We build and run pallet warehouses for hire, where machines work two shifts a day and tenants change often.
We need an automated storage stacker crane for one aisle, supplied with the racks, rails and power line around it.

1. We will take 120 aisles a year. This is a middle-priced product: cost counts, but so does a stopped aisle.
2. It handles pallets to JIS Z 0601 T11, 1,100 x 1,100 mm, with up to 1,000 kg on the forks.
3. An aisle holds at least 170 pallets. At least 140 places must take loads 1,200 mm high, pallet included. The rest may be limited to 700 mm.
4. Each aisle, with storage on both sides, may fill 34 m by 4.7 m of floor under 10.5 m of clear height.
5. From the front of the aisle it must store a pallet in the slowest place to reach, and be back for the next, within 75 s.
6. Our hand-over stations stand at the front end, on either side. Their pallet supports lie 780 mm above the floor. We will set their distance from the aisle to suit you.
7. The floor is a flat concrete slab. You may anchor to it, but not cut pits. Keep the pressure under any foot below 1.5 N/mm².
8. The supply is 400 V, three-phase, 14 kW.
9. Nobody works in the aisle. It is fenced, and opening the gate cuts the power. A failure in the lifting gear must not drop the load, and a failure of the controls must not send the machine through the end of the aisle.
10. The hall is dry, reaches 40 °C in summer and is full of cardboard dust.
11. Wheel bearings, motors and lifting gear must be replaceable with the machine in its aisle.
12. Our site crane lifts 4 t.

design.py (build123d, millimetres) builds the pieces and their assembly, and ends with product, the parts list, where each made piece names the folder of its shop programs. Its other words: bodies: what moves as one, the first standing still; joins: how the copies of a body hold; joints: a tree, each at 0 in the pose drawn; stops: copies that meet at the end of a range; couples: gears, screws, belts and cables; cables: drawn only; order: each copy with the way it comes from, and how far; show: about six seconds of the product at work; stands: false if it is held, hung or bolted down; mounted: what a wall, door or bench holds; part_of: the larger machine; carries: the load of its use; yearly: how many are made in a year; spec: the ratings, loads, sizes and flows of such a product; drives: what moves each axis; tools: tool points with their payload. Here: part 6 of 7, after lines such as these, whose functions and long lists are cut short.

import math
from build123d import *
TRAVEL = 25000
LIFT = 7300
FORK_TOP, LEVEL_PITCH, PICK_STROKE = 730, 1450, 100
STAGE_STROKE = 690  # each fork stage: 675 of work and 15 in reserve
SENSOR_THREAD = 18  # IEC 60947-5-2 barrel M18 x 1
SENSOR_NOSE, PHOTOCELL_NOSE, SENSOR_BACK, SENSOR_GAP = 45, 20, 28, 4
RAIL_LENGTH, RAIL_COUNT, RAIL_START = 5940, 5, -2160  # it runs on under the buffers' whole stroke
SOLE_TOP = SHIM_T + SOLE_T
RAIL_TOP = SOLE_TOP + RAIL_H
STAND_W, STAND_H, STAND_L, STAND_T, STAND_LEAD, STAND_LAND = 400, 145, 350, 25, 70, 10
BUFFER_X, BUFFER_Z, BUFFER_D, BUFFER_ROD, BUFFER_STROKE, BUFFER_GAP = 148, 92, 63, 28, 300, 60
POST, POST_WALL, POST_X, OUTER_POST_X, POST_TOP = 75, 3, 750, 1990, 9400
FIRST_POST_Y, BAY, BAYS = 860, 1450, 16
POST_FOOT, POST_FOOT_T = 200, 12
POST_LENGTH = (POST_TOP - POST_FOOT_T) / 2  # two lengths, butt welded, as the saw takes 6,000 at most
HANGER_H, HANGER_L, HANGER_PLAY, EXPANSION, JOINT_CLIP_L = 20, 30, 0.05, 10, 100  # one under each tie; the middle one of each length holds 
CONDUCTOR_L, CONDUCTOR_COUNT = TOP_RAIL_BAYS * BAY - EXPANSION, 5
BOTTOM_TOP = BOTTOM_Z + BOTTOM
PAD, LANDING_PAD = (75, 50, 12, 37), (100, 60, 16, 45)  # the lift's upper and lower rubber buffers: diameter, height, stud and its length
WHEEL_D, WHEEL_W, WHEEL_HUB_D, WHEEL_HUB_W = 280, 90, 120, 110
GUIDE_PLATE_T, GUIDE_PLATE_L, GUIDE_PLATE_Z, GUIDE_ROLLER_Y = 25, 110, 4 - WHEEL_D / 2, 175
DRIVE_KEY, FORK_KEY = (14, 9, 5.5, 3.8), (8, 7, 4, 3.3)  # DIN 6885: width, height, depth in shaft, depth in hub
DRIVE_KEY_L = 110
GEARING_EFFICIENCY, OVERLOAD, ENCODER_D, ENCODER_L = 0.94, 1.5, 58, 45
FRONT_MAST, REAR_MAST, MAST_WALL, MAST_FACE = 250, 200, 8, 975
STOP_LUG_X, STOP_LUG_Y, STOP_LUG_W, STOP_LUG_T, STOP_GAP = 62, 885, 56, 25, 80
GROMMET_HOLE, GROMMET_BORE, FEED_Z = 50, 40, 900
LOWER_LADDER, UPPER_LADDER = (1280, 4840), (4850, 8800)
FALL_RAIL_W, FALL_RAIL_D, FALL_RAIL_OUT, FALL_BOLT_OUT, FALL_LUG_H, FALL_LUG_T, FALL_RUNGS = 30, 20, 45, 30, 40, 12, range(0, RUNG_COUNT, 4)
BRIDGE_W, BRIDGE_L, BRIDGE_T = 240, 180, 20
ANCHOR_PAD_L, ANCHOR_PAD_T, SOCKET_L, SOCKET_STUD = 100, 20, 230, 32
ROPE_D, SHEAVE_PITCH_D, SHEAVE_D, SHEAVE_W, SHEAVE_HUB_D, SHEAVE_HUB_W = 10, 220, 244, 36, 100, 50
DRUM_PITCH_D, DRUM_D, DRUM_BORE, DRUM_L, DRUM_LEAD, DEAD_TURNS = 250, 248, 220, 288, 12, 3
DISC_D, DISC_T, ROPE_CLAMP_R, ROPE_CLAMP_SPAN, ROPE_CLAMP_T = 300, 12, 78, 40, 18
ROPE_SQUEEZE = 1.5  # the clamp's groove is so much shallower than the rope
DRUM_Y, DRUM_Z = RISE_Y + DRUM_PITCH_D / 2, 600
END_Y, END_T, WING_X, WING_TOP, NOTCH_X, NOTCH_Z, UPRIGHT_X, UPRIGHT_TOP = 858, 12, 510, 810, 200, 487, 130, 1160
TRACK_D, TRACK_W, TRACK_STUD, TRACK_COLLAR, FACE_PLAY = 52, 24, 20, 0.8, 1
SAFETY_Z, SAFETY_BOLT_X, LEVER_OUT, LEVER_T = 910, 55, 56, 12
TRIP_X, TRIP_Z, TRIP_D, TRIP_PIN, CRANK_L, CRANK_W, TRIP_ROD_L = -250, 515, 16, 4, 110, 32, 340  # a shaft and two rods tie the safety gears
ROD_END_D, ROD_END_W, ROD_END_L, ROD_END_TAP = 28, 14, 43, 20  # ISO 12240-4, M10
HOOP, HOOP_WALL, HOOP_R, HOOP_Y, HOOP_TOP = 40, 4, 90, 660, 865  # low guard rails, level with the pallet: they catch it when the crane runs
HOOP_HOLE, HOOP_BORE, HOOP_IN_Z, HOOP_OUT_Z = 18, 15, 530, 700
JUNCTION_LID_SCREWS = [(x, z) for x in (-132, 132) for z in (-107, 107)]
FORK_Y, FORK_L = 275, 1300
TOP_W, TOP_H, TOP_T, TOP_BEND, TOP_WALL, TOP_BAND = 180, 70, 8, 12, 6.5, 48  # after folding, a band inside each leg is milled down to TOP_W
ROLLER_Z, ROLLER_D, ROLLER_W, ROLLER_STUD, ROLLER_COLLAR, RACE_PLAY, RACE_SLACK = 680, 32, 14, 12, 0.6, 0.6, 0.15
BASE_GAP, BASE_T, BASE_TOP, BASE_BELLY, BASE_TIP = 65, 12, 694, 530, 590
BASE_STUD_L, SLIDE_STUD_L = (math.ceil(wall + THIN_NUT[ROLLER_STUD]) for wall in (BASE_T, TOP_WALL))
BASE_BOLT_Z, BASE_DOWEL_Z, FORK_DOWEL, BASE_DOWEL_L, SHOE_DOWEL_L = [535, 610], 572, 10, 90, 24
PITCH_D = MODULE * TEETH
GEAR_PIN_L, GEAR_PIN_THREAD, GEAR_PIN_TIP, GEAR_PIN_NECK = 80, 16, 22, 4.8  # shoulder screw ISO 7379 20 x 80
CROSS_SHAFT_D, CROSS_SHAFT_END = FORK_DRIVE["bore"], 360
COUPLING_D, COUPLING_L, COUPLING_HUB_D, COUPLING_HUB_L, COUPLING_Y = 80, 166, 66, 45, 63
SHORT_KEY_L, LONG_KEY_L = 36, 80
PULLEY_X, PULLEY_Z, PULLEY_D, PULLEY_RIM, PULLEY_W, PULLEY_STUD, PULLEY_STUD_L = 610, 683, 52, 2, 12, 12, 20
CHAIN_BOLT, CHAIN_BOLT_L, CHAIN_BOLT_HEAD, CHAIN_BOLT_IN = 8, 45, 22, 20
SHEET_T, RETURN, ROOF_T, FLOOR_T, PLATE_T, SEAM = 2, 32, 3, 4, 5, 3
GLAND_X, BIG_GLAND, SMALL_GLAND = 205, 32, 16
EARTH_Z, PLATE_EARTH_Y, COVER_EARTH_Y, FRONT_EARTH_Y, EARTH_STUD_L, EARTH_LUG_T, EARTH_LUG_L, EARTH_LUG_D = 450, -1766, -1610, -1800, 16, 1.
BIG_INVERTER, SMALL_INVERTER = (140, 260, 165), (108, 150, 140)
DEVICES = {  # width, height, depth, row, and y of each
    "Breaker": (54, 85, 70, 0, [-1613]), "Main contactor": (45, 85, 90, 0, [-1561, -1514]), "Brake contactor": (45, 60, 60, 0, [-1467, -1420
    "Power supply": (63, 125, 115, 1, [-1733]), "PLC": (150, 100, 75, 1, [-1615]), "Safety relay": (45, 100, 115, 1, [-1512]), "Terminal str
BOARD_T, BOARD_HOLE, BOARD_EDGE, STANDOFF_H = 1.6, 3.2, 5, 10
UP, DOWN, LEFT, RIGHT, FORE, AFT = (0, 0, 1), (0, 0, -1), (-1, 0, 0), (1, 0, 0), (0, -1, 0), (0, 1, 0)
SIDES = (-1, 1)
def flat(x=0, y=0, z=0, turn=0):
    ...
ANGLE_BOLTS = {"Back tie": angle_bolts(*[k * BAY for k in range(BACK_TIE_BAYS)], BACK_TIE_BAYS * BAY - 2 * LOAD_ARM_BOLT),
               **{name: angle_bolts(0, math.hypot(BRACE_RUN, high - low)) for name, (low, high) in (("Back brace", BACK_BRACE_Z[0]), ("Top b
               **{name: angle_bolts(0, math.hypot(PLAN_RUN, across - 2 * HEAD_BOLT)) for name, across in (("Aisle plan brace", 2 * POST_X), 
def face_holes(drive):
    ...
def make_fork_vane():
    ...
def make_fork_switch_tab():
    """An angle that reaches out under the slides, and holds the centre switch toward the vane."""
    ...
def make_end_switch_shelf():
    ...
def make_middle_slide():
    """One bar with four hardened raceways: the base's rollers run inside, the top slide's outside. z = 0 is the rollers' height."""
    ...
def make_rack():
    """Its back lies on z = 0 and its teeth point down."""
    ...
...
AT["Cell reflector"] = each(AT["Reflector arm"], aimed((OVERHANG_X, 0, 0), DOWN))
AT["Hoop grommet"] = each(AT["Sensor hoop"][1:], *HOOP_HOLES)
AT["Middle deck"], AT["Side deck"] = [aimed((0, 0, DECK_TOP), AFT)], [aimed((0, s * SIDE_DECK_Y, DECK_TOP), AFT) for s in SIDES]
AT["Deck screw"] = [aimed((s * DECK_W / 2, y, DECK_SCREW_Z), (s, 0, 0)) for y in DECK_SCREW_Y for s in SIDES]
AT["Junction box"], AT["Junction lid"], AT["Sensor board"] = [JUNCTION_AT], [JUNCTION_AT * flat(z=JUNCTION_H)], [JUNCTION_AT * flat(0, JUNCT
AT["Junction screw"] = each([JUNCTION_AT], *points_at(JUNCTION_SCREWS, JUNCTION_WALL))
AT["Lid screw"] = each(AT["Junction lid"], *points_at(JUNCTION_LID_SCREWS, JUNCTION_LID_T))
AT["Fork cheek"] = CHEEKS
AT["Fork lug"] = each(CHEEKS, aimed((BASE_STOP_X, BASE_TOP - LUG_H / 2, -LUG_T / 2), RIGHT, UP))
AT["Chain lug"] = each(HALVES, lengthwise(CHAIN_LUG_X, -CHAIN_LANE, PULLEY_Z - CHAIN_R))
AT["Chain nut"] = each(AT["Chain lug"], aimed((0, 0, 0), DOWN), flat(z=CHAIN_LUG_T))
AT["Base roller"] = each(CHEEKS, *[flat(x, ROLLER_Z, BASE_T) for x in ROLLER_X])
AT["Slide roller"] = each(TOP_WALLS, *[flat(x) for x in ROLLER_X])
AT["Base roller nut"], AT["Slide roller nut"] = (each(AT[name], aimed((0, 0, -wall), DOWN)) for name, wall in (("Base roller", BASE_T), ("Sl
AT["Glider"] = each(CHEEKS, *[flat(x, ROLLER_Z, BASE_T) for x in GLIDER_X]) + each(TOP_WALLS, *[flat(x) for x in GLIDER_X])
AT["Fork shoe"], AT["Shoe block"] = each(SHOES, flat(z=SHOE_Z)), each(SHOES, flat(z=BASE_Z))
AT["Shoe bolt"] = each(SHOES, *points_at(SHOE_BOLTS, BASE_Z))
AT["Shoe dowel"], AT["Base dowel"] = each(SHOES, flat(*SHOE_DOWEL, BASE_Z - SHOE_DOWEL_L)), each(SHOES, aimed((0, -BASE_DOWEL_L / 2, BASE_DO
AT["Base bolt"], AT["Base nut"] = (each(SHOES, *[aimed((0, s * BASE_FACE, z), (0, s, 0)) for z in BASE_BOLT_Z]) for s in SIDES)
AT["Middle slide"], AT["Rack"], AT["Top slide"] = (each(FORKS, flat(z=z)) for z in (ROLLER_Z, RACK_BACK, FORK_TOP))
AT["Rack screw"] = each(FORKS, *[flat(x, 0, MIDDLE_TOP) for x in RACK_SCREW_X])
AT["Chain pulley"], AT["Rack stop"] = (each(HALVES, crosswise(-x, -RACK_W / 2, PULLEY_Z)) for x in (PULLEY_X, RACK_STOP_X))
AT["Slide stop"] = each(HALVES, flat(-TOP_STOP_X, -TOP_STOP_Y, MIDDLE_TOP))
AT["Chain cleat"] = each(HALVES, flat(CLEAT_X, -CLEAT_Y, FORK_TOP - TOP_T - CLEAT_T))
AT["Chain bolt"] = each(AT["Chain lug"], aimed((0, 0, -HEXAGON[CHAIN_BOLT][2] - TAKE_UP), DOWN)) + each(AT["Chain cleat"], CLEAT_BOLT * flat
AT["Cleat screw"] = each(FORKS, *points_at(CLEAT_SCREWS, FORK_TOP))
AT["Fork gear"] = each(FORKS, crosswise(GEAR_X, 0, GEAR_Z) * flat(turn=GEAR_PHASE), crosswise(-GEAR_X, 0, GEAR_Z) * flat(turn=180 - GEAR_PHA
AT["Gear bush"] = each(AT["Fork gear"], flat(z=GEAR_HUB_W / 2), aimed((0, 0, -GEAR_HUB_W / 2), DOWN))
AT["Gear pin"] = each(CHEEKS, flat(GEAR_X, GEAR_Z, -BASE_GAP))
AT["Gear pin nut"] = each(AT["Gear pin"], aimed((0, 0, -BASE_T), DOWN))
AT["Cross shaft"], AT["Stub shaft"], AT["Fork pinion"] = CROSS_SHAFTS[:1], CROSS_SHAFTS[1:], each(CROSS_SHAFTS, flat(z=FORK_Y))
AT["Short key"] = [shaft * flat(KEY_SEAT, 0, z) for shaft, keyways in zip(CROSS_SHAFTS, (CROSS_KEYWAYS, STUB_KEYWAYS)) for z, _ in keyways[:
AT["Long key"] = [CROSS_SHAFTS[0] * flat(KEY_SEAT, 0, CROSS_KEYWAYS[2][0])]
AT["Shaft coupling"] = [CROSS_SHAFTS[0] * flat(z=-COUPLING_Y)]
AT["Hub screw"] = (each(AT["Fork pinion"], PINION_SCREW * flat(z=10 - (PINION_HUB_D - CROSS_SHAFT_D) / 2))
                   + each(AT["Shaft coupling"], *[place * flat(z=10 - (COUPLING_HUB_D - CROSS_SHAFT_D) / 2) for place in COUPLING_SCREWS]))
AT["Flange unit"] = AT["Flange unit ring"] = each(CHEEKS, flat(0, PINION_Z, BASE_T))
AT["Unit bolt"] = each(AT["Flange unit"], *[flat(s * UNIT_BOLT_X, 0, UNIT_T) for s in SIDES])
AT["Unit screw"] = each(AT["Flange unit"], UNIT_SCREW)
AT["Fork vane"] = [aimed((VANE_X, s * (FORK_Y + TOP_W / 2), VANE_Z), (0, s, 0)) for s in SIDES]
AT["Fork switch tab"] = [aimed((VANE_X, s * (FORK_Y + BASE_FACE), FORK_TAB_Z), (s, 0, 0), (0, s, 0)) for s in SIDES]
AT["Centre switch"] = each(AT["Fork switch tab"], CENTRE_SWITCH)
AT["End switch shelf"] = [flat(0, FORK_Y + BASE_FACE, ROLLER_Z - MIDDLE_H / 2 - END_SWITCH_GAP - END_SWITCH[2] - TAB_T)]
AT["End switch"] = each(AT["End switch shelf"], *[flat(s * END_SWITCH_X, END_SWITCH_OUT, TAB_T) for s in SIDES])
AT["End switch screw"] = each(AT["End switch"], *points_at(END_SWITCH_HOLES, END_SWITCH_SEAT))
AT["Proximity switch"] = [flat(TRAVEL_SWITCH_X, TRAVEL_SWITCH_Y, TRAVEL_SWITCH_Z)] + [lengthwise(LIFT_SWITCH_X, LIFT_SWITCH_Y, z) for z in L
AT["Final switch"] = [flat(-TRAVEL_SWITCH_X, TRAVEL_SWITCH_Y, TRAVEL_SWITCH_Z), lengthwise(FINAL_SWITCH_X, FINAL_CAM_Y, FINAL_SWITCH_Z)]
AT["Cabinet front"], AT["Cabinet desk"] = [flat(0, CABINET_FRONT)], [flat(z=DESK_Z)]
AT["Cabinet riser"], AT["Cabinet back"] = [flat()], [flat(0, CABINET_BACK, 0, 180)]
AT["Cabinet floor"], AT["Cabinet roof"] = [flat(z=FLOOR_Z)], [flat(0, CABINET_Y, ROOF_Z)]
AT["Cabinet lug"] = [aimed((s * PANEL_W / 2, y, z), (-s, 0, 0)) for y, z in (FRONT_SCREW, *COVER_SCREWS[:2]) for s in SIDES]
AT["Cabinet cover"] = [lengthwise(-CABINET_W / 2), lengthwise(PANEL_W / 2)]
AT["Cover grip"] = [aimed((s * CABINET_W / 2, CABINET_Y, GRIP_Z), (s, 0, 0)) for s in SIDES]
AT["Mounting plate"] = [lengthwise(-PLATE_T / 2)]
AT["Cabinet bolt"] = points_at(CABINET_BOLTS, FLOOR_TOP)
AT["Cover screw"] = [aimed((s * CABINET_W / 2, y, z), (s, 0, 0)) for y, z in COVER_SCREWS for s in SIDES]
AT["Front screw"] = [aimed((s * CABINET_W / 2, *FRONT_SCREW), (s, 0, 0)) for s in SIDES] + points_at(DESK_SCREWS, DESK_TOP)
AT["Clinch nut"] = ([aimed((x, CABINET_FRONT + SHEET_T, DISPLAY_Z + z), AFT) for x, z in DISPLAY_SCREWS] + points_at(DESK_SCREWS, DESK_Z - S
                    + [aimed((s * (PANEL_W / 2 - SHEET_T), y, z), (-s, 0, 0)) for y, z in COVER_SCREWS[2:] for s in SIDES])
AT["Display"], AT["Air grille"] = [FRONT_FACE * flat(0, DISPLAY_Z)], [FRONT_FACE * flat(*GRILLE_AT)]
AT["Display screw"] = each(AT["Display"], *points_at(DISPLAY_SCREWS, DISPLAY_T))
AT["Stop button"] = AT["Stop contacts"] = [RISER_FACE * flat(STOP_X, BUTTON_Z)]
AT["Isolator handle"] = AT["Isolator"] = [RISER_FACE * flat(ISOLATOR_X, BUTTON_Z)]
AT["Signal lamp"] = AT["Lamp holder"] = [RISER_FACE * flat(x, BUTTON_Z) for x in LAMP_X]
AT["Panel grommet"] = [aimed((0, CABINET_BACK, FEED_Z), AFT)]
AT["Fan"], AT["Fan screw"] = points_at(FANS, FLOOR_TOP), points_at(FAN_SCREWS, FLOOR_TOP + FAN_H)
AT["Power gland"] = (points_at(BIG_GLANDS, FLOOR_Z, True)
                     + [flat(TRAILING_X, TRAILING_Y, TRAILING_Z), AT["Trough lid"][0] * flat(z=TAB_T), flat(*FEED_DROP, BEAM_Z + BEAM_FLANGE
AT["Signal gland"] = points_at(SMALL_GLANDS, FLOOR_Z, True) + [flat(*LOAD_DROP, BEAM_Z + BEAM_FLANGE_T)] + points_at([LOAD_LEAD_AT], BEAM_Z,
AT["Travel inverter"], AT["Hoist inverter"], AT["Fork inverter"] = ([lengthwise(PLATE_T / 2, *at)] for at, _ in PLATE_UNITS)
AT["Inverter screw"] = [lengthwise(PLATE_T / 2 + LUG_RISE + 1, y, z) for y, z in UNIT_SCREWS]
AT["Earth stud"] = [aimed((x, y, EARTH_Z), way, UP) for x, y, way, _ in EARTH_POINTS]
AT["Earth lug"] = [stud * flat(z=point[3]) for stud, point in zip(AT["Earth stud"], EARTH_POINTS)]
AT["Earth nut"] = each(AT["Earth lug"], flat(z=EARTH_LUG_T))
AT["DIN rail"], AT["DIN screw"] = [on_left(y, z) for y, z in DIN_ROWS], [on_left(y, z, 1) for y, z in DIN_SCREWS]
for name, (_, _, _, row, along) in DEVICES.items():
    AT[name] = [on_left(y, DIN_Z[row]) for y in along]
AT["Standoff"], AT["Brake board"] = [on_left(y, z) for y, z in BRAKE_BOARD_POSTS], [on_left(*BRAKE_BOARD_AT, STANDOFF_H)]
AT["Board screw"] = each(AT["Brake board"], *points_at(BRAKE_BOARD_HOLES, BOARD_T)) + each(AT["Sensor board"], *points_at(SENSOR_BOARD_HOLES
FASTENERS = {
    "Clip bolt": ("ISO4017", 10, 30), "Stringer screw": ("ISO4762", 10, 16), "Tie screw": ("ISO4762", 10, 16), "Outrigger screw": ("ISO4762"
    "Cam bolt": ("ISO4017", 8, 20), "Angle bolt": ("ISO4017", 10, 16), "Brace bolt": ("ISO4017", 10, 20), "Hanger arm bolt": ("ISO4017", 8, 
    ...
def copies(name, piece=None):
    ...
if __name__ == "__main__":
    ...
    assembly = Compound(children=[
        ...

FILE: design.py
        *copies("Middle slide", make_middle_slide()),  # Middle slide
        *copies("Rack", make_rack()),  # Rack
        *copies("Top slide", make_top_slide()),  # Top slide
        *copies("Rack screw"),  # Rack screw
        *copies("Chain pulley", make_chain_pulley()),  # Chain pulley
        *copies("Rack stop"),  # Rack stop
        *copies("Slide stop"),  # Slide stop
        *copies("Chain cleat", make_chain_cleat()),  # Chain cleat
        *copies("Cleat screw"),  # Cleat screw
        *copies("Fork gear", make_fork_gear()),  # Fork gear
        *copies("Gear bush", make_gear_bush()),  # Gear bush
        *copies("Gear pin", make_gear_pin()),  # Gear pin
        *copies("Gear pin nut"),  # Gear pin nut
        *copies("Cross shaft", make_cross_shaft()),  # Cross shaft
        *copies("Stub shaft", make_stub_shaft()),  # Stub shaft
        *copies("Fork pinion", make_fork_pinion()),  # Fork pinion
        *copies("Short key", make_key(FORK_KEY, SHORT_KEY_L)),  # Short key
        *copies("Long key", make_key(FORK_KEY, LONG_KEY_L)),  # Long key
        *copies("Shaft coupling", make_shaft_coupling()),  # Shaft coupling
        *copies("Hub screw"),  # Hub screw
        *copies("Flange unit", make_flange_unit()),  # Flange unit
        *copies("Flange unit ring", make_flange_unit_ring()),  # Flange unit ring
        *copies("Unit bolt"),  # Unit bolt
        *copies("Unit screw"),  # Unit screw
        *copies("Fork switch tab", make_fork_switch_tab()),  # Fork switch tab
        *copies("Fork vane", make_fork_vane()),  # Fork vane
        *copies("Centre switch", make_sensor(SENSOR_NOSE)),  # Centre switch
        *copies("End switch shelf", make_end_switch_shelf()),  # End switch shelf
        *copies("End switch", make_end_switch()),  # End switch
        *copies("End switch screw"),  # End switch screw
        *copies("Proximity switch", make_sensor(SENSOR_NOSE)),  # Proximity switch
        *copies("Final switch", make_sensor(SENSOR_NOSE)),  # Final switch
        *copies("Cabinet front", make_cabinet_front()),  # Cabinet front
        *copies("Cabinet desk", make_cabinet_desk()),  # Cabinet desk
        *copies("Cabinet riser", make_cabinet_riser()),  # Cabinet riser
        *copies("Cabinet back", make_cabinet_back()),  # Cabinet back
        *copies("Cabinet lug", make_cabinet_lug()),  # Cabinet lug
        *copies("Cabinet floor", make_cabinet_floor()),  # Cabinet floor
        *copies("Cabinet roof", make_cabinet_roof()),  # Cabinet roof
        *copies("Cabinet cover", make_cabinet_cover()),  # Cabinet cover
        *copies("Cover grip", make_cover_grip()),  # Cover grip
        *copies("Mounting plate", make_mounting_plate()),  # Mounting plate
        *copies("Cabinet bolt"),  # Cabinet bolt
        *copies("Cover screw"),  # Cover screw
        *copies("Front screw"),  # Front screw
        *copies("Air grille", make_air_grille()),  # Air grille
        *copies("Clinch nut", make_clinch_nut()),  # Clinch nut
        *copies("Display", make_display()),  # Display
        *copies("Display screw"),  # Display screw
        *copies("Stop button", make_stop_button()),  # Stop button
        *copies("Stop contacts", make_contact_block(38)),  # Stop contacts
        *copies("Isolator handle", make_isolator_handle()),  # Isolator handle
        *copies("Isolator", make_contact_block(50)),  # Isolator
        *copies("Signal lamp", make_signal_lamp()),  # Signal lamp
        *copies("Lamp holder", make_contact_block(30)),  # Lamp holder
        *copies("Panel grommet", make_grommet(SHEET_T)),  # Panel grommet
        *copies("Fan", make_fan()),  # Fan
        *copies("Fan screw"),  # Fan screw
        *copies("Power gland", make_gland(BIG_GLAND, 21)),  # Power gland
        *copies("Signal gland", make_gland(SMALL_GLAND, 10)),  # Signal gland
        *copies("Travel inverter", make_inverter(BIG_INVERTER)),  # Travel inverter
        *copies("Hoist inverter", make_inverter(BIG_INVERTER)),  # Hoist inverter
        *copies("Fork inverter", make_inverter(SMALL_INVERTER)),  # Fork inverter
        *copies("Inverter screw"),  # Inverter screw
        *copies("Earth stud", make_earth_stud()),  # Earth stud
        *copies("Earth lug", make_earth_lug()),  # Earth lug
        *copies("Earth nut"),  # Earth nut
        *copies("DIN rail", make_din_rail()),  # DIN rail
        *copies("DIN screw"),  # DIN screw
        *copies("Breaker", make_rail_device("Breaker")),  # Breaker
        *copies("Main contactor", make_rail_device("Main contactor")),  # Main contactor
        *copies("Brake contactor", make_rail_device("Brake contactor")),  # Brake contactor
        *copies("Power supply", make_rail_device("Power supply")),  # Power supply
        *copies("PLC", make_rail_device("PLC")),  # PLC
        *copies("Safety relay", make_rail_device("Safety relay")),  # Safety relay
        *copies("Terminal strip", make_rail_device("Terminal strip")),  # Terminal strip
        *copies("Standoff", make_standoff()),  # Standoff
        *copies("Brake board", make_brake_board()),  # Brake board
        *copies("Board screw"),  # Board screw
    ])

# ======================================================================== the product

def of(name, *numbers):
    """The copies of a piece: those with these numbers, or all."""
    return [f"{name}-{k}" for k in numbers or range(1, len(AT[name]) + 1)]


def every(*names):
    return [copy for name in names for copy in of(name)]


def share(name, k, shares):
    """The k-th of so many equal shares of a piece's copies."""
    size = len(AT[name]) // shares
    return of(name)[(k - 1) * size:k * size]


# ---- Pieces. Shafts, gears, raceways and guide rails stay bright and are greased. 42CrMo4 is bought quenched and tempered.
S235, S355, C45, CRMO, DC01 = "mild steel S235", "structural steel S355", "steel C45", "alloy steel 42CrMo4", "steel DC01"
RED, IVORY, SKY, GREY, BLACK, BRIGHT, ZINC = "#c8282a paint", "#ecebe4 paint", "#b3ccd6 paint", "#8a9094 paint", "#26282a paint", "steel", "zinc steel"
PALE_POWDER, WHITE_POWDER, MOTOR_PAINT = "#d2dccf paint", "#fafaf6 paint", "#6f8694 paint"
LOAD_ARMS = ["Load arm", "Back arm", "End arm", "Back end arm"]
MADE = [
    (S235, SKY, ["Post foot", "Post", "Post head", "Diagonal", "Top diagonal", "Frame tie", *LOAD_ARMS, "Load rail", "Bolt pad", "Stringer", "Cross tie", *ANGLE_BOLTS, "Outrigger strut", "Outrigger brace",
                 "Outrigger cleat", "Outrigger tie", "Brace pad", "Brace foot", "Top rail lead", "Top rail", "Top rail end", "Hanger arm"]),
    (S355, SKY, ["Sole plate", "Tie clamp"]),
    (S235, BLACK, ["Floor cam", "End cam", "Level flag", "Limit cam"]),
    (S235, RED, ["Cable duct", "Travel switch tab", "Hoist tie", "Drum guard", "Rope guard", "Final cam", "Trough stay", "Resistor plate", "Collector arm", "Lift switch plate", "Final switch plate",
                 "Trailing tab", "Cable tray", "Trip sleeve", "Sensor hoop", "Photocell arm", "Reflector arm"]),
    (S355, RED, ["Bottom beam", "Beam flange", "Head flange", "Mast seat", "Wheel cheek", "Head lid", "Strike plate", "Guide plate", "Claw", "Torque arm", "Fork torque arm", "Arm eye", "Torque post",
                 "Hoist bed", "Hoist cheek", "Lower front mast", "Upper front mast", "Rear mast", "Mast foot", "Mast gusset", "Mast cap", "Stop lug", "Left beam web", "Right beam web", "Beam deck",
                 "Front soffit", "Main soffit", "Anchor pad", "Beam end plate", "Roller bridge", "Carriage end", "Buffer foot", "Carriage rib", "Carriage strut", "Carriage cross", "Bearer", "Fork seat",
                 "Ladder bracket", "Buffer base", "Buffer post", "Buffer rib", "Buffer back", "Reflector post"]),
    (S235, IVORY, ["Lower stile", "Upper stile", "Conduit"]),
    (S355, IVORY, ["Rung", "Fall lug"]),
    (S235, ZINC, ["Stile sleeve", "Trip crank"]),
    (DC01, ZINC, ["Block shim", "Sole shim"]),
    (S355, GREY, ["Fork cheek", "Fork lug", "Chain lug", "Fork shoe", "Shoe block"]),
    (S355, BRIGHT, ["Guide rail", "Drum shell", "Drum flange", "Drum shaft", "Trip shaft"]),
    (S355, ZINC, ["Bearing cartridge", "Sheave spacer", "Keeper", "Roller block", "Chain cleat"]),
    (C45, BRIGHT, ["Idler shaft", "Drive shaft", "Sheave", "Sheave pin", "Cross shaft", "Stub shaft"]),
    (CRMO, BRIGHT, ["Wheel", "Middle slide", "Rack", "Fork gear", "Fork pinion"]),
    (S235, GREY, ["Cable trough", "Trough lid", "Top slide", "Fork vane", "Fork switch tab", "End switch shelf"]),
    (DC01, PALE_POWDER, ["Cabinet front", "Cabinet desk"]),
    (DC01, WHITE_POWDER, ["Cabinet riser", "Cabinet back", "Cabinet roof", "Cabinet cover"]),
    (S235, WHITE_POWDER, ["Cabinet floor", "Cabinet lug", "Mounting plate"]),
    ("aluminium 5052-H32", "aluminium", ["Middle deck", "Side deck"]),
    ("acetal (POM)", "white plastic", ["Glider"]),
    ("FR4", "green plastic", ["Brake board", "Sensor board"])]
PIECES = {name: {"folder": name.lower().replace(" ", "_"), "material": material, "finish": finish} for material, finish, names in MADE for name in names}
PIECES.update({name: {"bought": f"{standard} M{d}" + (f"x{length}" if length else "")} for name, (standard, d, length) in FASTENERS.items()})


def thread(male, d, pitch, z0, z1, at=Location()):
    return {"male": male, "d": d, "pitch": pitch, "from": list((at * Pos(0, 0, z0)).position), "to": list((at * Pos(0, 0, z1)).position)}


def buy(name, sold_as, material, finish, grams=None, *threads, **words):
    PIECES[name] = {"bought": sold_as, "material": material, "finish": finish, **({"grams": grams} if grams else {}), **({"threads": list(threads)} if threads else {}), **words}


PIECES["Anchor pad"]["threads"] = [thread(False, 16, 2, 0, ANCHOR_PAD_T)]
for name, d, pitch, grip in (("Floor anchor", 16, 2, SOLE_TOP), ("Post anchor", 12, 1.75, POST_FOOT_T), ("Stand anchor", 20, 2.5, STAND_T)):  # they go into the warehouse's slab
    buy(name, f"wedge anchor bolt M{d} with nut and washer, grip {grip}", "steel", ZINC, None, thread(True, d, pitch, 0, -grip), hosted=True)
buy("Floor rail", "flat-bottom rail S30, DIN 5901, cut to 5.94 m", S355, BRIGHT)
buy("Rail clip", "forged rail clip for a flat-bottom rail S30, slotted for M10", "steel", ZINC)
buy("Hydraulic buffer", "hydraulic end buffer 63 x 300 stroke, 6 kJ, with flange", "steel", BLACK, 10000)
buy("Conductor rail", "conductor rail, 4 poles, 400 V 60 A, 5.79 m", "PVC", "#9aa39c plastic", 15600)
for name, sold_as in (("Fixed hanger", "fixed-point clip"), ("Sliding hanger", "sliding hanger clip")):
    buy(name, f"{sold_as} for a conductor rail, M8", "PA6-GF30", "black plastic", None, thread(False, 8, 1.25, HANGER_H, 2))
buy("Expansion joint", "expansion joint clip for a conductor rail, with sliding links for 4 poles", "PA6-GF30", "black plastic", 350)
buy("Reflector", "retro-reflective target 160 x 160 on an aluminium plate", "aluminium", "aluminium")
for name, size in (("Flange dowel", "12x36"), ("Mast dowel", "16x45"), ("Base dowel", f"{FORK_DOWEL}x{BASE_DOWEL_L}"), ("Shoe dowel", f"{FORK_DOWEL}x{SHOE_DOWEL_L}")):
    buy(name, f"ISO2338 {size}", "steel", BRIGHT)
for name in ("Rail roller", "Face roller"):
    buy(name, "cam follower 52 x 24, sealed needle bearing on a short stud M20 x 1.5 x 25", "bearing steel 100Cr6", BRIGHT, 450, thread(True, TRACK_STUD, 1.5, 0, -GUIDE_PLATE_T))
buy("Side roller", "cam follower 90 x 35, sealed roller bearing on a plain stud 24 x 45, eccentric by 1", "bearing steel 100Cr6", BRIGHT, 1800)
buy("Top roller", "polyurethane guide roller 100 x 40, ball bearings on a stud M20 x 1.5", "steel", "#b8752c plastic", 1500, thread(True, TRACK_STUD, 1.5, 0, 1 - BRIDGE_T))
for name, wall, stud in (("Base roller", BASE_T, BASE_STUD_L), ("Slide roller", TOP_WALL, SLIDE_STUD_L)):
    buy(name, f"cam follower 32 x 14, sealed full-complement needle bearing, C 13 kN, stud 12 x {stud} with a plain shank and M12 x 1.5", "bearing steel 100Cr6", BRIGHT, 100,
        thread(True, ROLLER_STUD, 1.5, 1 - wall, -stud))
buy("Chain pulley", "flanged roller 52 x 12 for leaf chain LL0822, sealed needle bearing on a stud M12 x 1.5", "bearing steel 100Cr6", BRIGHT, 200, thread(True, PULLEY_STUD, 1.5, 0, -PULLEY_STUD_L))
buy("Chain bolt", "anchor bolt M8 x 45 for leaf chain LL0822, with its pin", "alloy steel 10.9", "blackened steel", None, thread(True, CHAIN_BOLT, 1.25, 0, -CHAIN_BOLT_L))
buy("Shaft coupling", "double-cardanic flexible jaw coupling, 325 Nm, keyed bores 25", "steel", "blackened steel", 3600,
    *[thread(False, 6, 1, 0, (CROSS_SHAFT_D - COUPLING_HUB_D) / 2, place) for place in COUPLING_SCREWS])
buy("Arm bush", "bonded rubber-metal bush 30 x 56 x 50, 15 kN", "steel", BLACK, 380)
buy("Arm washer", "large washer ISO 7093 M12, 37 x 3", "steel", ZINC)
buy("Rod end", "rod end ISO 12240-4, bore 10, female M10", "steel", ZINC, 76, thread(False, 10, 1.5, 0, -ROD_END_TAP, ROD_END_MOUTH))
buy("Crank pin", f"slotted spring pin ISO 8752 {TRIP_PIN} x {CRANK_W}", "spring steel", "blackened steel")
PIECES["Trip rod"] = {"bought": f"ROD M10x{TRIP_ROD_L}"}
for name, grams in (("Bearing inner ring", 230), ("Bearing outer ring", 520)):
    buy(name, "sealed spherical roller bearing 22210-2RS, 50 x 90 x 28", "bearing steel 100Cr6", BRIGHT, grams)
for name, grams in (("Sheave inner ring", 220), ("Sheave outer ring", 330)):
    buy(name, "sealed cylindrical roller bearing SL04 5008, 40 x 68 x 38", "bearing steel 100Cr6", BRIGHT, grams)
for name, grams in (("Flange unit", 520), ("Flange unit ring", 110)):
    buy(name, "oval flange bearing unit ISO 3228, bore 25, holes 11.5 at 99", "cast iron" if grams > 200 else "bearing steel 100Cr6", MOTOR_PAINT if grams > 200 else BRIGHT, grams)
PIECES["Flange unit ring"]["threads"] = [thread(False, 6, 1, 0, -6, UNIT_SCREW)]
buy("Shaft seal", "rotary shaft seal 50 x 72 x 8, type A, nbr", "rubber NBR", "black rubber", 37)
buy("End cap", "sealing end cap 72 x 8, nbr", "rubber NBR", "black rubber")
for name, (w, h, _, _), length in (("Drive key", DRIVE_KEY, DRIVE_KEY_L), ("Short key", FORK_KEY, SHORT_KEY_L), ("Long key", FORK_KEY, LONG_KEY_L)):
    buy(name, f"parallel key DIN6885 A {w}x{h}x{length}", C45, BRIGHT)
buy("Sheave circlip", "internal circlip DIN 472 68 x 2.5", "spring steel", "blackened steel", flexible=True)
buy("Gear bush", "flanged composite bush 20 x 23 x 16.5, flange 30", "steel", "bronze")
buy("Gear pin", "shoulder screw 20 x 80, M16, ISO 7379, 12.9", "alloy steel 12.9", "blackened steel", 297, thread(True, GEAR_PIN_THREAD, 2, -GEAR_PIN_NECK, -GEAR_PIN_TIP))
for name, (d, h, stud, length), pitch, grams in (("Lift buffer", PAD, 1.75, 380), ("Landing buffer", LANDING_PAD, 2, 800)):
    buy(name, f"rubber buffer mount {d} x {h} M{stud}", "rubber NR", "black rubber", grams, thread(True, stud, pitch, 0, -length))
buy("Rope clamp", "rope end clamp for 10 mm wire rope, two bolts", "steel", ZINC)
buy("Rope socket", "wedge socket for 10 mm rope with load cell 20 kN, 24 V, slack-rope and overload switch", "steel", ZINC, 2600, thread(True, 16, 2, 0, -SOCKET_STUD))

for name, hand in (("Front safety gear", 1), ("Rear safety gear", -1)):
    buy(name, f"roller safety gear 25 kN for a 50 mm guide, {'left' if hand > 0 else 'right'} hand, with lever and two-channel switch", "steel", "#d9a514 paint", 9500,
        *[thread(False, 16, 2, 0, SAFETY_TAP, flat(s * SAFETY_BOLT_X)) for s in SIDES], thread(False, 10, 1.5, LEVER_OUT, LEVER_OUT - LEVER_T, flat(hand * LEVER_X)))
buy("Governor", "overspeed governor, pulley 200, trips at 0.5 m/s, with switch", "steel", BLACK, 7500)
buy("Tension pulley", "sprung tension pulley 200 for a governor rope", "steel", BLACK, 7000)
buy("Fall rail", "rigid fall-arrest rail EN 353-1 for a ladder, 7.52 m in joined lengths, with 7 feet drilled for M10", "aluminium", "aluminium", 14000)
GEARMOTOR_PARTS = ("gear case", "hollow shaft", "stator", "rotor", "brake", "cowl", "encoder")
GEARMOTOR_GRAMS = {"Travel": (24000, 4400, 24000, 10500, 7000, 1700, 300), "Hoist": (46000, 8200, 44000, 19000, 12000, 2400, 300), "Fork": (8500, 1500, 10500, 5000, 3000, 1000, 300)}
for name, (drive, _) in DRIVES.items():
    sold_as = f"brake motor {drive['kw']} kW 400 V {drive['rpm']} rpm with helical-bevel gearbox {drive['ratio']}:1, hollow shaft {drive['bore']}, and 24 V encoder"
    sold_as += f", slip coupling set to {drive['slip_nm']} Nm" if "slip_nm" in drive else ""  # a jammed fork can't twist the cross shaft
    for part, grams in zip(GEARMOTOR_PARTS, GEARMOTOR_GRAMS[name]):
        buy(f"{name} {part}", sold_as, "cast iron" if part == "gear case" else "steel", BRIGHT if part in ("hollow shaft", "rotor") else BLACK if part == "encoder" else MOTOR_PAINT, grams)
    PIECES[f"{name} gear case"]["threads"] = [thread(False, drive["screw"], {8: 1.25, 12: 1.75}[drive["screw"]], 0, 2 * drive["screw"], flat(x, y)) for x, y in face_holes(drive)]
    PIECES[f"{name} hollow shaft"]["threads"] = [thread(False, 6, 1, 0, (drive["sleeve"] - drive["bore"]) / 2, quill_screw(drive))]
buy("Collector", "current collector, 4 poles, 400 V 60 A", "PA6-GF30", "black plastic", 900)
buy("Feed box", "terminal box 80 x 100 x 60 with 4 terminals, 400 V 60 A", "PC", "#c9ccc8 plastic", 350)
buy("Range finder", "laser distance sensor, 24 V 5 W, 50 m", "aluminium", "#2f5f9e paint", 800)
buy("Optical modem", "optical Ethernet data transceiver, 24 V 5 W, 120 m", "aluminium", "#2f5f9e paint", 1200)
buy("Photocell", "photoelectric sensor M18, 24 V PNP, M12 plug", "brass", "chrome", 45, thread(True, SENSOR_THREAD, 1, 0, -PHOTOCELL_NOSE))
buy("Proximity switch", "inductive proximity sensor M18, 24 V PNP, 8 mm, M12 plug", "brass", "chrome", 70, thread(True, SENSOR_THREAD, 1, 0, -SENSOR_NOSE))
for name, state in (("Final switch", "off"), ("Centre switch", "on")):
    buy(name, f"fail-safe inductive sensor M18, 24 V, two safety outputs, {state} at its target, 8 mm, M12 plug", "brass", "chrome", 80, thread(True, SENSOR_THREAD, 1, 0, -SENSOR_NOSE))
buy("End switch", "inductive proximity sensor 40 x 26 x 12, 24 V PNP, 4 mm, flush", "PBT-GF30", "#d9a514 plastic", 40)
buy("Cell reflector", "round prismatic reflector 46 with a stud M5", "acrylic", "#e8e8e4 plastic", None, thread(True, 5, 0.8, 0, -8))
buy("Junction box", "die-cast terminal box 280 x 230 x 110 with sealing membranes and 32 terminals 400 V 16 A", "aluminium", GREY, 2300,
    *[thread(False, 4, 0.7, 0, -14, flat(x, y, JUNCTION_H)) for x, y in JUNCTION_LID_SCREWS], *[thread(False, 3, 0.5, 0, -9, flat(x, y, BOARD_SEAT)) for x, y in BOARD_POSTS],
    thread(False, BIG_GLAND, 1.5, 0, -GLAND_BOSS, TRAILING_ENTRY))
buy("Junction lid", "lid for enclosure 280 x 230", "aluminium", GREY, 800)
for name, hole, bore, wall in (("Grommet", GROMMET_HOLE, GROMMET_BORE, MAST_WALL), ("Panel grommet", GROMMET_HOLE, GROMMET_BORE, SHEET_T), ("Hoop grommet", HOOP_HOLE, HOOP_BORE, HOOP_WALL)):
    buy(name, f"rubber grommet, hole {hole}, bore {bore}, wall {wall}", "rubber EPDM", "black rubber")
buy("Cover grip", "snap-in recessed grip for a cut-out 100 x 34", "PA6", "black plastic")
buy("Air grille", "snap-in louvred air grille for a cut-out 110 x 160", "ABS", "#3f4a44 plastic")
for name, size in (("Power gland", BIG_GLAND), ("Signal gland", SMALL_GLAND)):
    buy(name, f"cable gland M{size} x 1.5", "PA6", "#b9bcba plastic", None, thread(True, size, 1.5, 0, -8))
buy("Duct bush", "push-in cable bush for hollow section 60 x 40 x 2", "PA6", "black plastic")
buy("Conduit bush", "push-in cable bush for tube 32 x 2", "PA6", "black plastic")
PIECES["Clinch nut"], PIECES["Earth stud"] = {"bought": "CLINCH M5"}, {"bought": f"STUD M6x{EARTH_STUD_L}"}
for name in ("Earth lug", "Bond lug"):
    buy(name, "bare ring terminal 6 mm2, M6", "copper, tinned", "tin", 2.1)
buy("Standoff", "hexagon standoff M3 x 10, male-female", "brass", "brass", None, thread(True, 3, 0.5, 0, -6), thread(False, 3, 0.5, STANDOFF_H, STANDOFF_H - 7))
buy("Display", "operator touch panel 10 inch, 24 V 12 W", "PC", "#23262e plastic", 1400)
for head, back, sold_as, contacts, colour, grams in (("Stop button", "Stop contacts", "emergency stop button head 40, mounting 22", "switch contact block 2 NC, 24 V 2 A, with ring nut", "#d0201c plastic", 60),
                                                     ("Isolator handle", "Isolator", "lockable isolator handle, mounting 22", "isolator switch, 3 poles, 400 V 40 A, with ring nut", "#3a3c3e plastic", 140),
                                                     ("Signal lamp", "Lamp holder", "indicator lens, mounting 22", "LED indicator lamp module 24 V 0.5 W with ring nut", "#f0ead0 plastic", 30)):
    buy(head, sold_as, "PA6", colour, None, thread(True, PANEL_THREAD, 1.5, 0, -PANEL_NECK))
    buy(back, contacts, "PA6", "black plastic", grams, thread(False, PANEL_THREAD, 1.5, -SHEET_T, -SHEET_T - PANEL_NECK))
buy("Fan", "axial fan 120 x 120 x 38, 24 V 7 W, 180 m3/h", "PBT-GF30", "black plastic", 330)
buy("Travel inverter", "frequency inverter 400 V 5.5 kW 13 A with safe torque off, heat sink and fan", "PC-ABS", "#3a3f45 plastic", 3800)
buy("Hoist inverter", "frequency inverter 400 V 11 kW 24 A with safe torque off, heat sink and fan", "PC-ABS", "#3a3f45 plastic", 4200)
buy("Fork inverter", "frequency inverter 400 V 2.2 kW 5.6 A with safe torque off, heat sink and fan", "PC-ABS", "#3a3f45 plastic", 1700)
buy("Braking resistor", "braking resistor 47 ohm 2.5 kW in a touch guard, with thermal switch", "aluminium", "aluminium", 6500)
buy("DIN rail", "DIN rail TH 35 x 7.5, 330 long", "steel", ZINC)
for name, sold_as, grams in (("Breaker", "circuit breaker, 3 poles, C 32 A 400 V", 360), ("Main contactor", "contactor, 3 poles, 400 V 38 A, coil 24 V", 520),
                             ("Brake contactor", "mini contactor 400 V 6 A, coil 24 V", 190), ("Power supply", "DIN rail power supply 400 V to 24 V 10 A", 900),
                             ("PLC", "programmable controller 24 V 12 W, 24 inputs, 16 outputs, Ethernet", 550), ("Safety relay", "programmable two-channel safety relay 24 V 5 W, 20 inputs, 4 outputs", 280),
                             ("Terminal strip", "row of DIN rail terminal blocks 400 V 41 A with earth terminals and fuse terminals 16, 10 and 6 A", 650)):
    buy(name, sold_as, "PA6", "#c4c7c5 plastic", grams)

# ---- Bodies
SHEAVE_NAMES = ["front top sheave", "rear top sheave", "front carriage sheave", "rear carriage sheave"]
FORK_NAMES, FORK_SHAFTS = ["front", "rear"], ["Cross shaft-1", "Stub shaft-1"]
GEAR_NAMES = [f"{fork} {side} gear" for fork in FORK_NAMES for side in ("right", "left")]
SHEAVE_FITTINGS = ("Sheave inner ring", "Sheave pin", "Sheave spacer", "Keeper", "Keeper bolt")


def gearmotor(name, parts=GEARMOTOR_PARTS):
    return [f"{name} {part}-1" for part in parts]


def gearmotor_case(name):
    return gearmotor(name, ("gear case", "stator", "brake", "cowl", "encoder"))


BODIES = {
    "aisle": every(*AISLE),
    "crane": [],
    "idler wheel": ["Wheel-1", "Idler shaft-1", *of("Bearing inner ring", 1, 2)],
    "drive wheel": ["Wheel-2", "Drive shaft-1", "Drive key-1", "Travel hollow shaft-1", "Quill screw-1", *of("Bearing inner ring", 3, 4)],
    "travel rotor": ["Travel rotor-1"],
    "drum": every("Drum shell", "Drum shaft", "Drum flange", "Rope clamp", "Rope clamp bolt", "Hoist hollow shaft") + ["Drive key-2", "Quill screw-2", *of("Bearing inner ring", 5, 6)],
    "hoist rotor": ["Hoist rotor-1"],
    **{body: [f"{name}-{k}" for name in ("Sheave", "Sheave outer ring", "Sheave circlip")] for k, body in enumerate(SHEAVE_NAMES, 1)},
    "carriage": (every("Carriage end", "Buffer foot", "Carriage rib", "Rope guard", "Carriage strut", "Carriage cross", "Bearer", "Fork seat", "Cable tray", "Block shim", "Roller block", "Face roller",
                       "Side roller", "Roller lock screw", "Block bolt", "Front safety gear", "Rear safety gear", "Safety bolt", "Trip shaft", "Trip sleeve", "Trip crank", "Crank pin", "Trip rod", "Rod end",
                       "Rod nut", "Rod end bolt", "Lift switch plate", "Final switch plate", "Trailing tab", "Sensor hoop", "Hoop grommet", "Photocell arm", "Photocell", "Reflector arm", "Cell reflector",
                       "Middle deck", "Side deck", "Deck screw", "Junction box", "Junction lid", "Sensor board", "Junction screw", "Lid screw", "Fork cheek", "Fork lug", "Chain lug", "Chain nut",
                       "Base roller", "Base roller nut", "Fork shoe", "Shoe block", "Shoe bolt", "Shoe dowel", "Base dowel", "Base bolt", "Base nut", "Gear pin", "Gear pin nut", "Flange unit", "Unit bolt",
                       "Fork switch tab", "Centre switch", "End switch shelf", "End switch", "End switch screw", "Fork torque arm", "Fork arm bolt")
                 + gearmotor_case("Fork") + [copy for name in SHEAVE_FITTINGS for copy in share(name, 2, 2)] + share("Glider", 1, 2) + share("Chain bolt", 1, 2)
                 + of("Board screw")[len(BRAKE_BOARD_HOLES):] + of("Proximity switch", 2, 3) + of("Final switch", 2) + of("Power gland", 4, 7)
                 + [f"{name}-3" for name in ("Torque post", "Arm eye", "Arm bush", "Arm washer", "Post bolt")]),
    "cross shaft": every("Cross shaft", "Stub shaft", "Fork pinion", "Short key", "Long key", "Shaft coupling", "Hub screw", "Flange unit ring", "Unit screw", "Fork hollow shaft") + ["Quill screw-3"],
    "fork rotor": ["Fork rotor-1"],
    **{body: [f"Fork gear-{k}", *share("Gear bush", k, 4)] for k, body in enumerate(GEAR_NAMES, 1)},
    **{f"{fork} middle slide": [copy for name in ("Middle slide", "Rack", "Rack screw", "Chain pulley", "Rack stop", "Slide stop") for copy in share(name, k, 2)] for k, fork in enumerate(FORK_NAMES, 1)},
    **{f"{fork} top slide": [copy for name in ("Top slide", "Fork vane", "Slide roller", "Slide roller nut", "Chain cleat", "Cleat screw") for copy in share(name, k, 2)]
       + share("Glider", 2 + k, 4) + share("Chain bolt", 2 + k, 4) for k, fork in enumerate(FORK_NAMES, 1)}}
ELSEWHERE = {copy for listed in BODIES.values() for copy in listed}

BODIES["crane"] = [copy for copy in every(*AT) if copy not in ELSEWHERE]

# ---- Joins. All welds are MAG; butt welds in tubes and rails are bevelled and dressed flush. On site only the floor rail's four butts are welded.
JOINS = []


def join(how, base, *pieces):
    """Each of the pieces, given singly or in lists, to the base."""
    JOINS.extend([copy, base, how] for listed in pieces for copy in ([listed] if isinstance(listed, str) else listed))


def frame_at(place):
    """The number of the rack frame that stands at a place."""
    x, y, _ = place.position
    k = round((y - FIRST_POST_Y) / BAY)
    return 1 + k if x > 0 else len(FRAMES) - k


def frame_post(frame, outer, z):
    """The length of a frame's aisle-side or outer post that stands at height z."""
    return f"Post-{4 * frame - 2 + 2 * outer - (z < POST_FOOT_T + POST_LENGTH)}"


def along(name, y0, y1):
    """The copies of a piece that stand between two places along the aisle."""
    return [copy for copy, place in zip(of(name), AT[name]) if y0 <= place.position.Y < y1]


ON_FRAME = {k: {"rails": [], LEFT: [], RIGHT: [], FORE: [], AFT: []} for k in range(1, len(FRAMES) + 1)}  # each frame's load rails, and its arms and pads by the way that they face
ARMS_AT = {}  # the two arms of each frame and level
for name in (*LOAD_ARMS, "Bolt pad", "Brace pad"):
    for copy, place in zip(of(name), AT[name]):
        x, _, z = place.position
        join("weld", frame_post(frame_at(place), round(abs(x)) > POST_X, z), copy)
        ON_FRAME[frame_at(place)][tuple(round(c) for c in place.z_axis.direction)].append(copy)
        if name in LOAD_ARMS:
            ARMS_AT.setdefault((frame_at(place), round(z)), []).append(copy)
for copy, place in zip(of("Load rail"), AT["Load rail"]):
    join("weld", copy, ARMS_AT[frame_at(place), round(place.position.Z)])
    ON_FRAME[frame_at(place)]["rails"].append(copy)
for k in range(1, len(AT["Post foot"]) + 1):
    join("weld", f"Post-{2 * k - 1}", f"Post foot-{k}", f"Post-{2 * k}")
    join("weld", f"Post-{2 * k}", f"Post head-{k}")
for k in ON_FRAME:
    for n, diagonal in enumerate(share("Diagonal", k, len(FRAMES))):
        join("weld", diagonal, [frame_post(k, node % 2, NODES_Z[node]) for node in (n, n + 1)])
    for outer in (0, 1):
        join("weld", frame_post(k, outer, POST_TOP), f"Top diagonal-{k}", f"Frame tie-{k}")
HANGER_ARM_OF = {4: "Hanger arm-1", 3: "Hanger arm-2"}  # the two left struts carry one each
for k in range(1, len(OUTRIGGERS) + 1):
    join("weld", f"Outrigger strut-{k}", f"Outrigger brace-{k}", f"Outrigger cleat-{k}", HANGER_ARM_OF.get(k, []))
    join("weld", f"Outrigger brace-{k}", f"Brace foot-{k}")
for k in range(1, RAIL_COUNT + 1):
    join("weld", f"Floor rail-{k}", of("Floor rail")[k:k + 1])
    join("clamp", f"Floor rail-{k}", along("Rail clip", RAIL_START + (k - 1) * RAIL_LENGTH, RAIL_START + k * RAIL_LENGTH))
for k, y in enumerate(CONDUCTORS_Y, 1):
    join("clamp", f"Conductor rail-{k}", f"Fixed hanger-{k}")
    join("snap", f"Conductor rail-{k}", along("Sliding hanger", y, y + CONDUCTOR_L), of("Expansion joint")[max(k - 2, 0):k])
join("weld", "Reflector post-1", "Buffer base-2", "Buffer post-2")
for k in (1, 2):
    join("weld", f"Buffer base-{k}", f"Buffer post-{k}", f"Buffer back-{k}", share("Buffer rib", k, 2))
    for rib in share("Buffer rib", k, 2):
        join("weld", rib, f"Buffer post-{k}", f"Buffer back-{k}")
    for cheek in share("Wheel cheek", k, 2):
        join("weld", cheek, [f"{name}-{k}" for name in ("Head flange", "Head lid", "Strike plate", "Guide plate")])
    join("press", f"Beam flange-{k}", share("Flange dowel", k, 2))
    join("press", f"Mast seat-{k}", share("Mast dowel", k, 2))
    join("weld", f"Hoist cheek-{k}", "Hoist bed-1", "Hoist tie-1")
    join("weld", f"Drum flange-{k}", "Drum shell-1", "Drum shaft-1")
    join("weld", f"Mast foot-{k}", share("Mast gusset", k, 2))
    join("weld", f"Carriage end-{k}", share("Carriage rib", k, 2), f"Carriage cross-{k}", of("Bearer"), f"Buffer foot-{k}", f"Trip sleeve-{k}", "Cable tray-1")
    for rib in share("Carriage rib", k, 2):
        join("weld", rib, share("Rope guard", k, 2))
    join("press", f"Trip crank-{k}", f"Crank pin-{k}")
    join("press", "Trip shaft-1", f"Crank pin-{k}")
    join("weld", f"Top slide-{k}", f"Fork vane-{k}")
    join("snap", f"Cabinet cover-{k}", f"Cover grip-{k}")
    join("weld", f"Carriage strut-{k}", of("Carriage rib", 3 - k, 2 + k))
    join("weld", f"Bearer-{k}", of("Fork seat", 3 - k, 5 - k), of("Sensor hoop"))
    join("weld", f"Lower stile-{k}", [f"Rung-{n}" for n, z in enumerate(RUNG_Z, 1) if z < LOWER_LADDER[1]])
    join("weld", f"Upper stile-{k}", [f"Rung-{n}" for n, z in enumerate(RUNG_Z, 1) if z > UPPER_LADDER[0]])
    join("press", FORK_SHAFTS[k - 1], share("Short key", k, 2))
for k, (arm, cheek) in enumerate(zip(every("Torque arm", "Fork torque arm"), ("Wheel cheek-3", "Hoist cheek-2", "Fork cheek-2")), 1):
    join("weld", cheek, f"Torque post-{k}")
    join("weld", arm, f"Arm eye-{k}")
    join("press", f"Arm eye-{k}", f"Arm bush-{k}")
join("weld", "Hoist bed-1", "Drum guard-1")
join("weld", "Hoist tie-1", "Drum guard-2")
join("weld", "Bottom beam-1", every("Beam flange", "Mast seat", "Cable duct", "Travel switch tab", "Hoist bed"))
join("press", "Idler shaft-1", "Wheel-1", of("Bearing inner ring", 1, 2))
join("press", "Drive shaft-1", "Wheel-2", of("Bearing inner ring", 3, 4), "Drive key-1")
join("press", "Drum shaft-1", of("Bearing inner ring", 5, 6), "Drive key-2")
join("press", "Cross shaft-1", "Long key-1")
join("press", "Conduit-1", of("Conduit bush"))
for k, closure in enumerate(("End cap-1", "End cap-2", "Shaft seal-1", "End cap-3", "End cap-4", "Shaft seal-2"), 1):
    join("press", f"Bearing cartridge-{k}", closure)
for k in range(1, 5):
    join("press", f"Sheave-{k}", f"Sheave outer ring-{k}")
    join("press", f"Cable duct-{k}", share("Duct bush", k, 4))
    join("snap", f"Sheave-{k}", f"Sheave circlip-{k}")
    join("weld", f"Fork cheek-{k}", f"Fork lug-{k}", f"Chain lug-{k}")
    join("press", f"Shoe block-{k}", f"Base dowel-{k}")
    join("press", f"Fork seat-{k}", f"Shoe dowel-{k}")
    join("press", f"Fork cheek-{k}", share("Glider", k, 8))
    join("weld", f"Fork shoe-{k}", f"Shoe block-{k}")
    join("press", f"Fork gear-{k}", share("Gear bush", k, 4))
    join("press", f"Top slide-{(k + 1) // 2}", share("Glider", 4 + k, 8))
join("weld", "Fork cheek-1", "Fork switch tab-1")
join("weld", "Fork cheek-4", "Fork switch tab-2", "End switch shelf-1")
join("weld", "Lower front mast-1", "Mast foot-1", share("Mast gusset", 1, 2), "Upper front mast-1", "Guide rail-1", of("Ladder bracket", 1))
join("weld", "Upper front mast-1", "Mast cap-1", "Guide rail-2", "Stop lug-1", of("Ladder bracket", 2, 3, 4))
join("weld", "Rear mast-1", "Mast foot-2", share("Mast gusset", 2, 2), "Rear mast-2", "Guide rail-3", of("Trough stay"), "Resistor plate-1", "Final cam-1")
join("weld", "Cable trough-1", "Trough lid-1")
for n, k in enumerate(FALL_RUNGS, 1):
    join("weld", f"Rung-{k + 1}", f"Fall lug-{n}")
join("weld", "Rear mast-2", "Mast cap-2", "Guide rail-4", "Stop lug-2", "Final cam-2")
for stay in of("Trough stay"):
    join("weld", stay, "Cable trough-1", "Conduit-1")
for web in every("Left beam web", "Right beam web"):
    join("weld", web, every("Beam deck", "Front soffit", "Main soffit", "Beam end plate"), of("Mast cap", 3, 4))
join("weld", "Main soffit-1", "Anchor pad-1")
join("weld", "Beam deck-1", of("Roller bridge"))
join("weld", "Left beam web-1", "Collector arm-1")
join("weld", "Carriage cross-1", "Lift switch plate-1")
join("weld", "Carriage cross-2", "Trailing tab-1", "Final switch plate-1")
join("weld", "Sensor hoop-1", of("Reflector arm"))
join("snap", "Sensor hoop-2", of("Hoop grommet"))
join("weld", "Sensor hoop-2", of("Photocell arm"))
join("weld", "Cabinet floor-1", "Cabinet back-1", "Mounting plate-1", of("Cabinet lug", 1, 2, 3, 4))
join("weld", "Cabinet roof-1", "Cabinet back-1", "Mounting plate-1", "Cabinet riser-1", of("Cabinet lug", 5, 6))
join("weld", "Mounting plate-1", "Cabinet riser-1")
join("weld", "Cabinet front-1", "Cabinet desk-1")
join("snap", "Cabinet front-1", "Air grille-1")
CLINCHED = {"Cabinet front-1": of("Clinch nut", 1, 2, 3, 4), "Cabinet riser-1": of("Clinch nut", 5, 6), "Cabinet back-1": of("Clinch nut", 7, 8, 9, 10)}
for wall, nuts in CLINCHED.items():
    join("press", wall, nuts)
EARTHED = every("Mounting plate", "Cabinet cover", "Cabinet front")
for k, sheet in enumerate(EARTHED, 1):
    join("press", sheet, f"Earth stud-{k}")
for wall, grommet in (("Lower front mast-1", "Grommet-1"), ("Upper front mast-1", "Grommet-2"), ("Left beam web-1", "Grommet-3"), ("Cabinet back-1", "Panel grommet-1")):
    join("snap", wall, grommet)
for name, (_, _, _, row, _) in DEVICES.items():
    join("snap", f"DIN rail-{row + 1}", of(name))

# ---- Joints, gearing and drives
FORK_REACH, LOWEST = 2 * STAGE_STROKE, BOTTOM_TOP + LANDING_PAD[1] + END_T - NOTCH_Z
DRUM_TURN = 2 * 360 / (math.pi * DRUM_PITCH_D)  # degrees for a millimetre of lift, on two falls
GEAR_TURN = 360 / (math.pi * PITCH_D)  # degrees for a millimetre of the middle slide


def hinge(body, on, place, axis=None):
    return {"name": body, "type": "hinge", "on": on, "moves": body, "at": list(place.position), "axis": list(axis or place.z_axis.direction)}


def slide(name, on, moves, at, axis, low, high):
    return {"name": name, "type": "slide", "on": on, "moves": moves, "at": list(at), "axis": list(axis), "range": [low, high]}

JOINTS = [slide("travel", "aisle", "crane", (0, 0, RAIL_TOP), AFT, -BUFFER_GAP, TRAVEL + BUFFER_GAP), slide("lift", "crane", "carriage", (0, 0, FORK_TOP), UP, LOWEST, LIFT + STOP_GAP),
          slide("fork", "carriage", "front top slide", (0, -FORK_Y, ROLLER_Z), RIGHT, -FORK_REACH, FORK_REACH),
          slide("rear fork", "carriage", "rear top slide", (0, FORK_Y, ROLLER_Z), RIGHT, -FORK_REACH, FORK_REACH),
          *[slide(f"{fork} middle slide", "carriage", f"{fork} middle slide", (0, s * FORK_Y, ROLLER_Z), RIGHT, -STAGE_STROKE, STAGE_STROKE) for fork, s in zip(FORK_NAMES, SIDES)],
          hinge("idler wheel", "crane", WHEELS[0]), hinge("drive wheel", "crane", WHEELS[1]), hinge("travel rotor", "crane", AT["Travel rotor"][0]),
          hinge("drum", "crane", DRUM), hinge("hoist rotor", "crane", AT["Hoist rotor"][0]),
          *[hinge(body, "crane" if "top" in body else "carriage", place) for body, place in zip(SHEAVE_NAMES, SHEAVES)],
          hinge("cross shaft", "carriage", CROSS_SHAFTS[1]), hinge("fork rotor", "carriage", AT["Fork rotor"][0]),
          *[hinge(body, "carriage", place, AFT) for body, place in zip(GEAR_NAMES, AT["Fork gear"])]]
STOPS = [{"joint": joint, "at": at, "between": list(pair)} for joint, at, *pair in (
    ("travel", -BUFFER_GAP, "Claw-1", "Hydraulic buffer-2"), ("travel", TRAVEL + BUFFER_GAP, "Claw-3", "Hydraulic buffer-4"),
    ("lift", LOWEST, "Buffer foot-1", "Landing buffer-1"), ("lift", LIFT + STOP_GAP, "Carriage end-1", "Lift buffer-1"))]


def through_gearbox(name, output):
    return {"follows": f"{name.lower()} rotor", "drive": output, "ratio": DRIVES[name][0]["ratio"], "between": gearmotor(name, ("rotor", "hollow shaft")), "unit": True}


COUPLES = [{"follows": "idler wheel", "drive": "travel", "between": ["Wheel-1", "Floor rail-1"], "friction": True},
           {"follows": "drive wheel", "drive": "travel", "between": ["Wheel-2", "Floor rail-1"], "friction": True}, through_gearbox("Travel", "drive wheel"),
           {"follows": "drum", "drive": "lift", "ratio": DRUM_TURN, "cable": True}, through_gearbox("Hoist", "drum"),
           {"follows": "front middle slide", "drive": "fork", "ratio": 0.5, "cable": True},
           {"follows": GEAR_NAMES[0], "drive": "front middle slide", "ratio": GEAR_TURN, "between": ["Fork gear-1", "Rack-1"]},
           {"follows": "cross shaft", "drive": GEAR_NAMES[0], "ratio": -1, "between": ["Fork pinion-1", "Fork gear-1"]}, through_gearbox("Fork", "cross shaft"),
           *[{"follows": GEAR_NAMES[k], "drive": "cross shaft", "ratio": -1, "between": [f"Fork gear-{k + 1}", f"Fork pinion-{k // 2 + 1}"]} for k in (1, 2, 3)],
           {"follows": "rear middle slide", "drive": GEAR_NAMES[2], "ratio": 1 / GEAR_TURN, "between": ["Rack-2", "Fork gear-3"]},
           {"follows": "rear fork", "drive": "rear middle slide", "ratio": 2, "cable": True}]


def driven(joint, name, radius):
    """radius: the millimetres that the joint moves for a radian of the gearbox's output."""
    drive = DRIVES[name][0]
    speed = drive["rpm"] / drive["ratio"] * math.pi / 30 * radius
    force = drive["kw"] * 1e6 * GEARING_EFFICIENCY / speed
    rated, peak = (round(min(f, 1000 * drive.get("slip_nm", math.inf) / radius), -1) for f in (force, OVERLOAD * force))
    return {"joint": joint, "by": gearmotor(name, ("stator", "rotor")), "rated": rated, "peak": peak, "speed": round(speed), "brake": True}


DRIVEN = [driven("travel", "Travel", WHEEL_D / 2), driven("lift", "Hoist", DRUM_PITCH_D / 4), driven("fork", "Fork", PITCH_D)]

def course(body, corners, radius, frame=Location()):
    """Points and headings of a cable that runs straight from corner to corner, and bends to the radius at each."""
    p = [(frame * Pos(corner)).position for corner in corners]
    ways = [(b - a).normalized() for a, b in zip(p, p[1:])]
    stations = [(p[0], ways[0])]
    for corner, before, after in zip(p[1:], ways, ways[1:]):
        turn = math.radians(before.get_angle(after))
        if turn > 0.01:
            start, inward, steps = corner - before * radius * math.tan(turn / 2), (after - before * math.cos(turn)).normalized(), math.ceil(turn / 0.8)
            for angle in (turn * k / steps for k in range(steps + 1)):
                stations.append((start + (before * math.sin(angle) + inward * (1 - math.cos(angle))) * radius, before * math.cos(angle) + inward * math.sin(angle)))
    stations.append((p[-1], ways[-1]))
    kept = [here for here, ahead in zip(stations, stations[1:]) if (ahead[0] - here[0]).length > 0.5] + stations[-1:]
    return [[body, [round(c, 2) for c in at], [round(c, 4) for c in way]] for at, way in kept]


CABLES = []


def rope(d, *courses, finish="steel"):
    CABLES.append({"d": d, "finish": finish, "through": [station for part in courses for station in part]})


def cable(d, *corners, body="crane", finish="black rubber"):
    rope(d, course(body, corners, 3.2 * d), finish=finish)


def on_drum(body, angle, radius, along, climb):
    """A point of the rope at an angle round the drum; climb: how far it moves along the drum in one turn."""
    c, s = math.cos(math.radians(angle)), math.sin(math.radians(angle))
    return [body, [round(v, 2) for v in (along, DRUM_Y + radius * c, DRUM_Z + radius * s)], [round(v, 4) for v in Vector(-climb / (2 * math.pi * radius), s, -c).normalized()]]


# The hoist rope: clamped outside the drum's flange, three dead turns, over the top beam, under the carriage, up to the load cell.
LEAVE_X, CLAMP_X, SHEAVE_R = 8.5 * DRUM_LEAD, DRUM_L / 2 + DISC_T + (ROPE_D - ROPE_SQUEEZE) / 2, SHEAVE_PITCH_D / 2
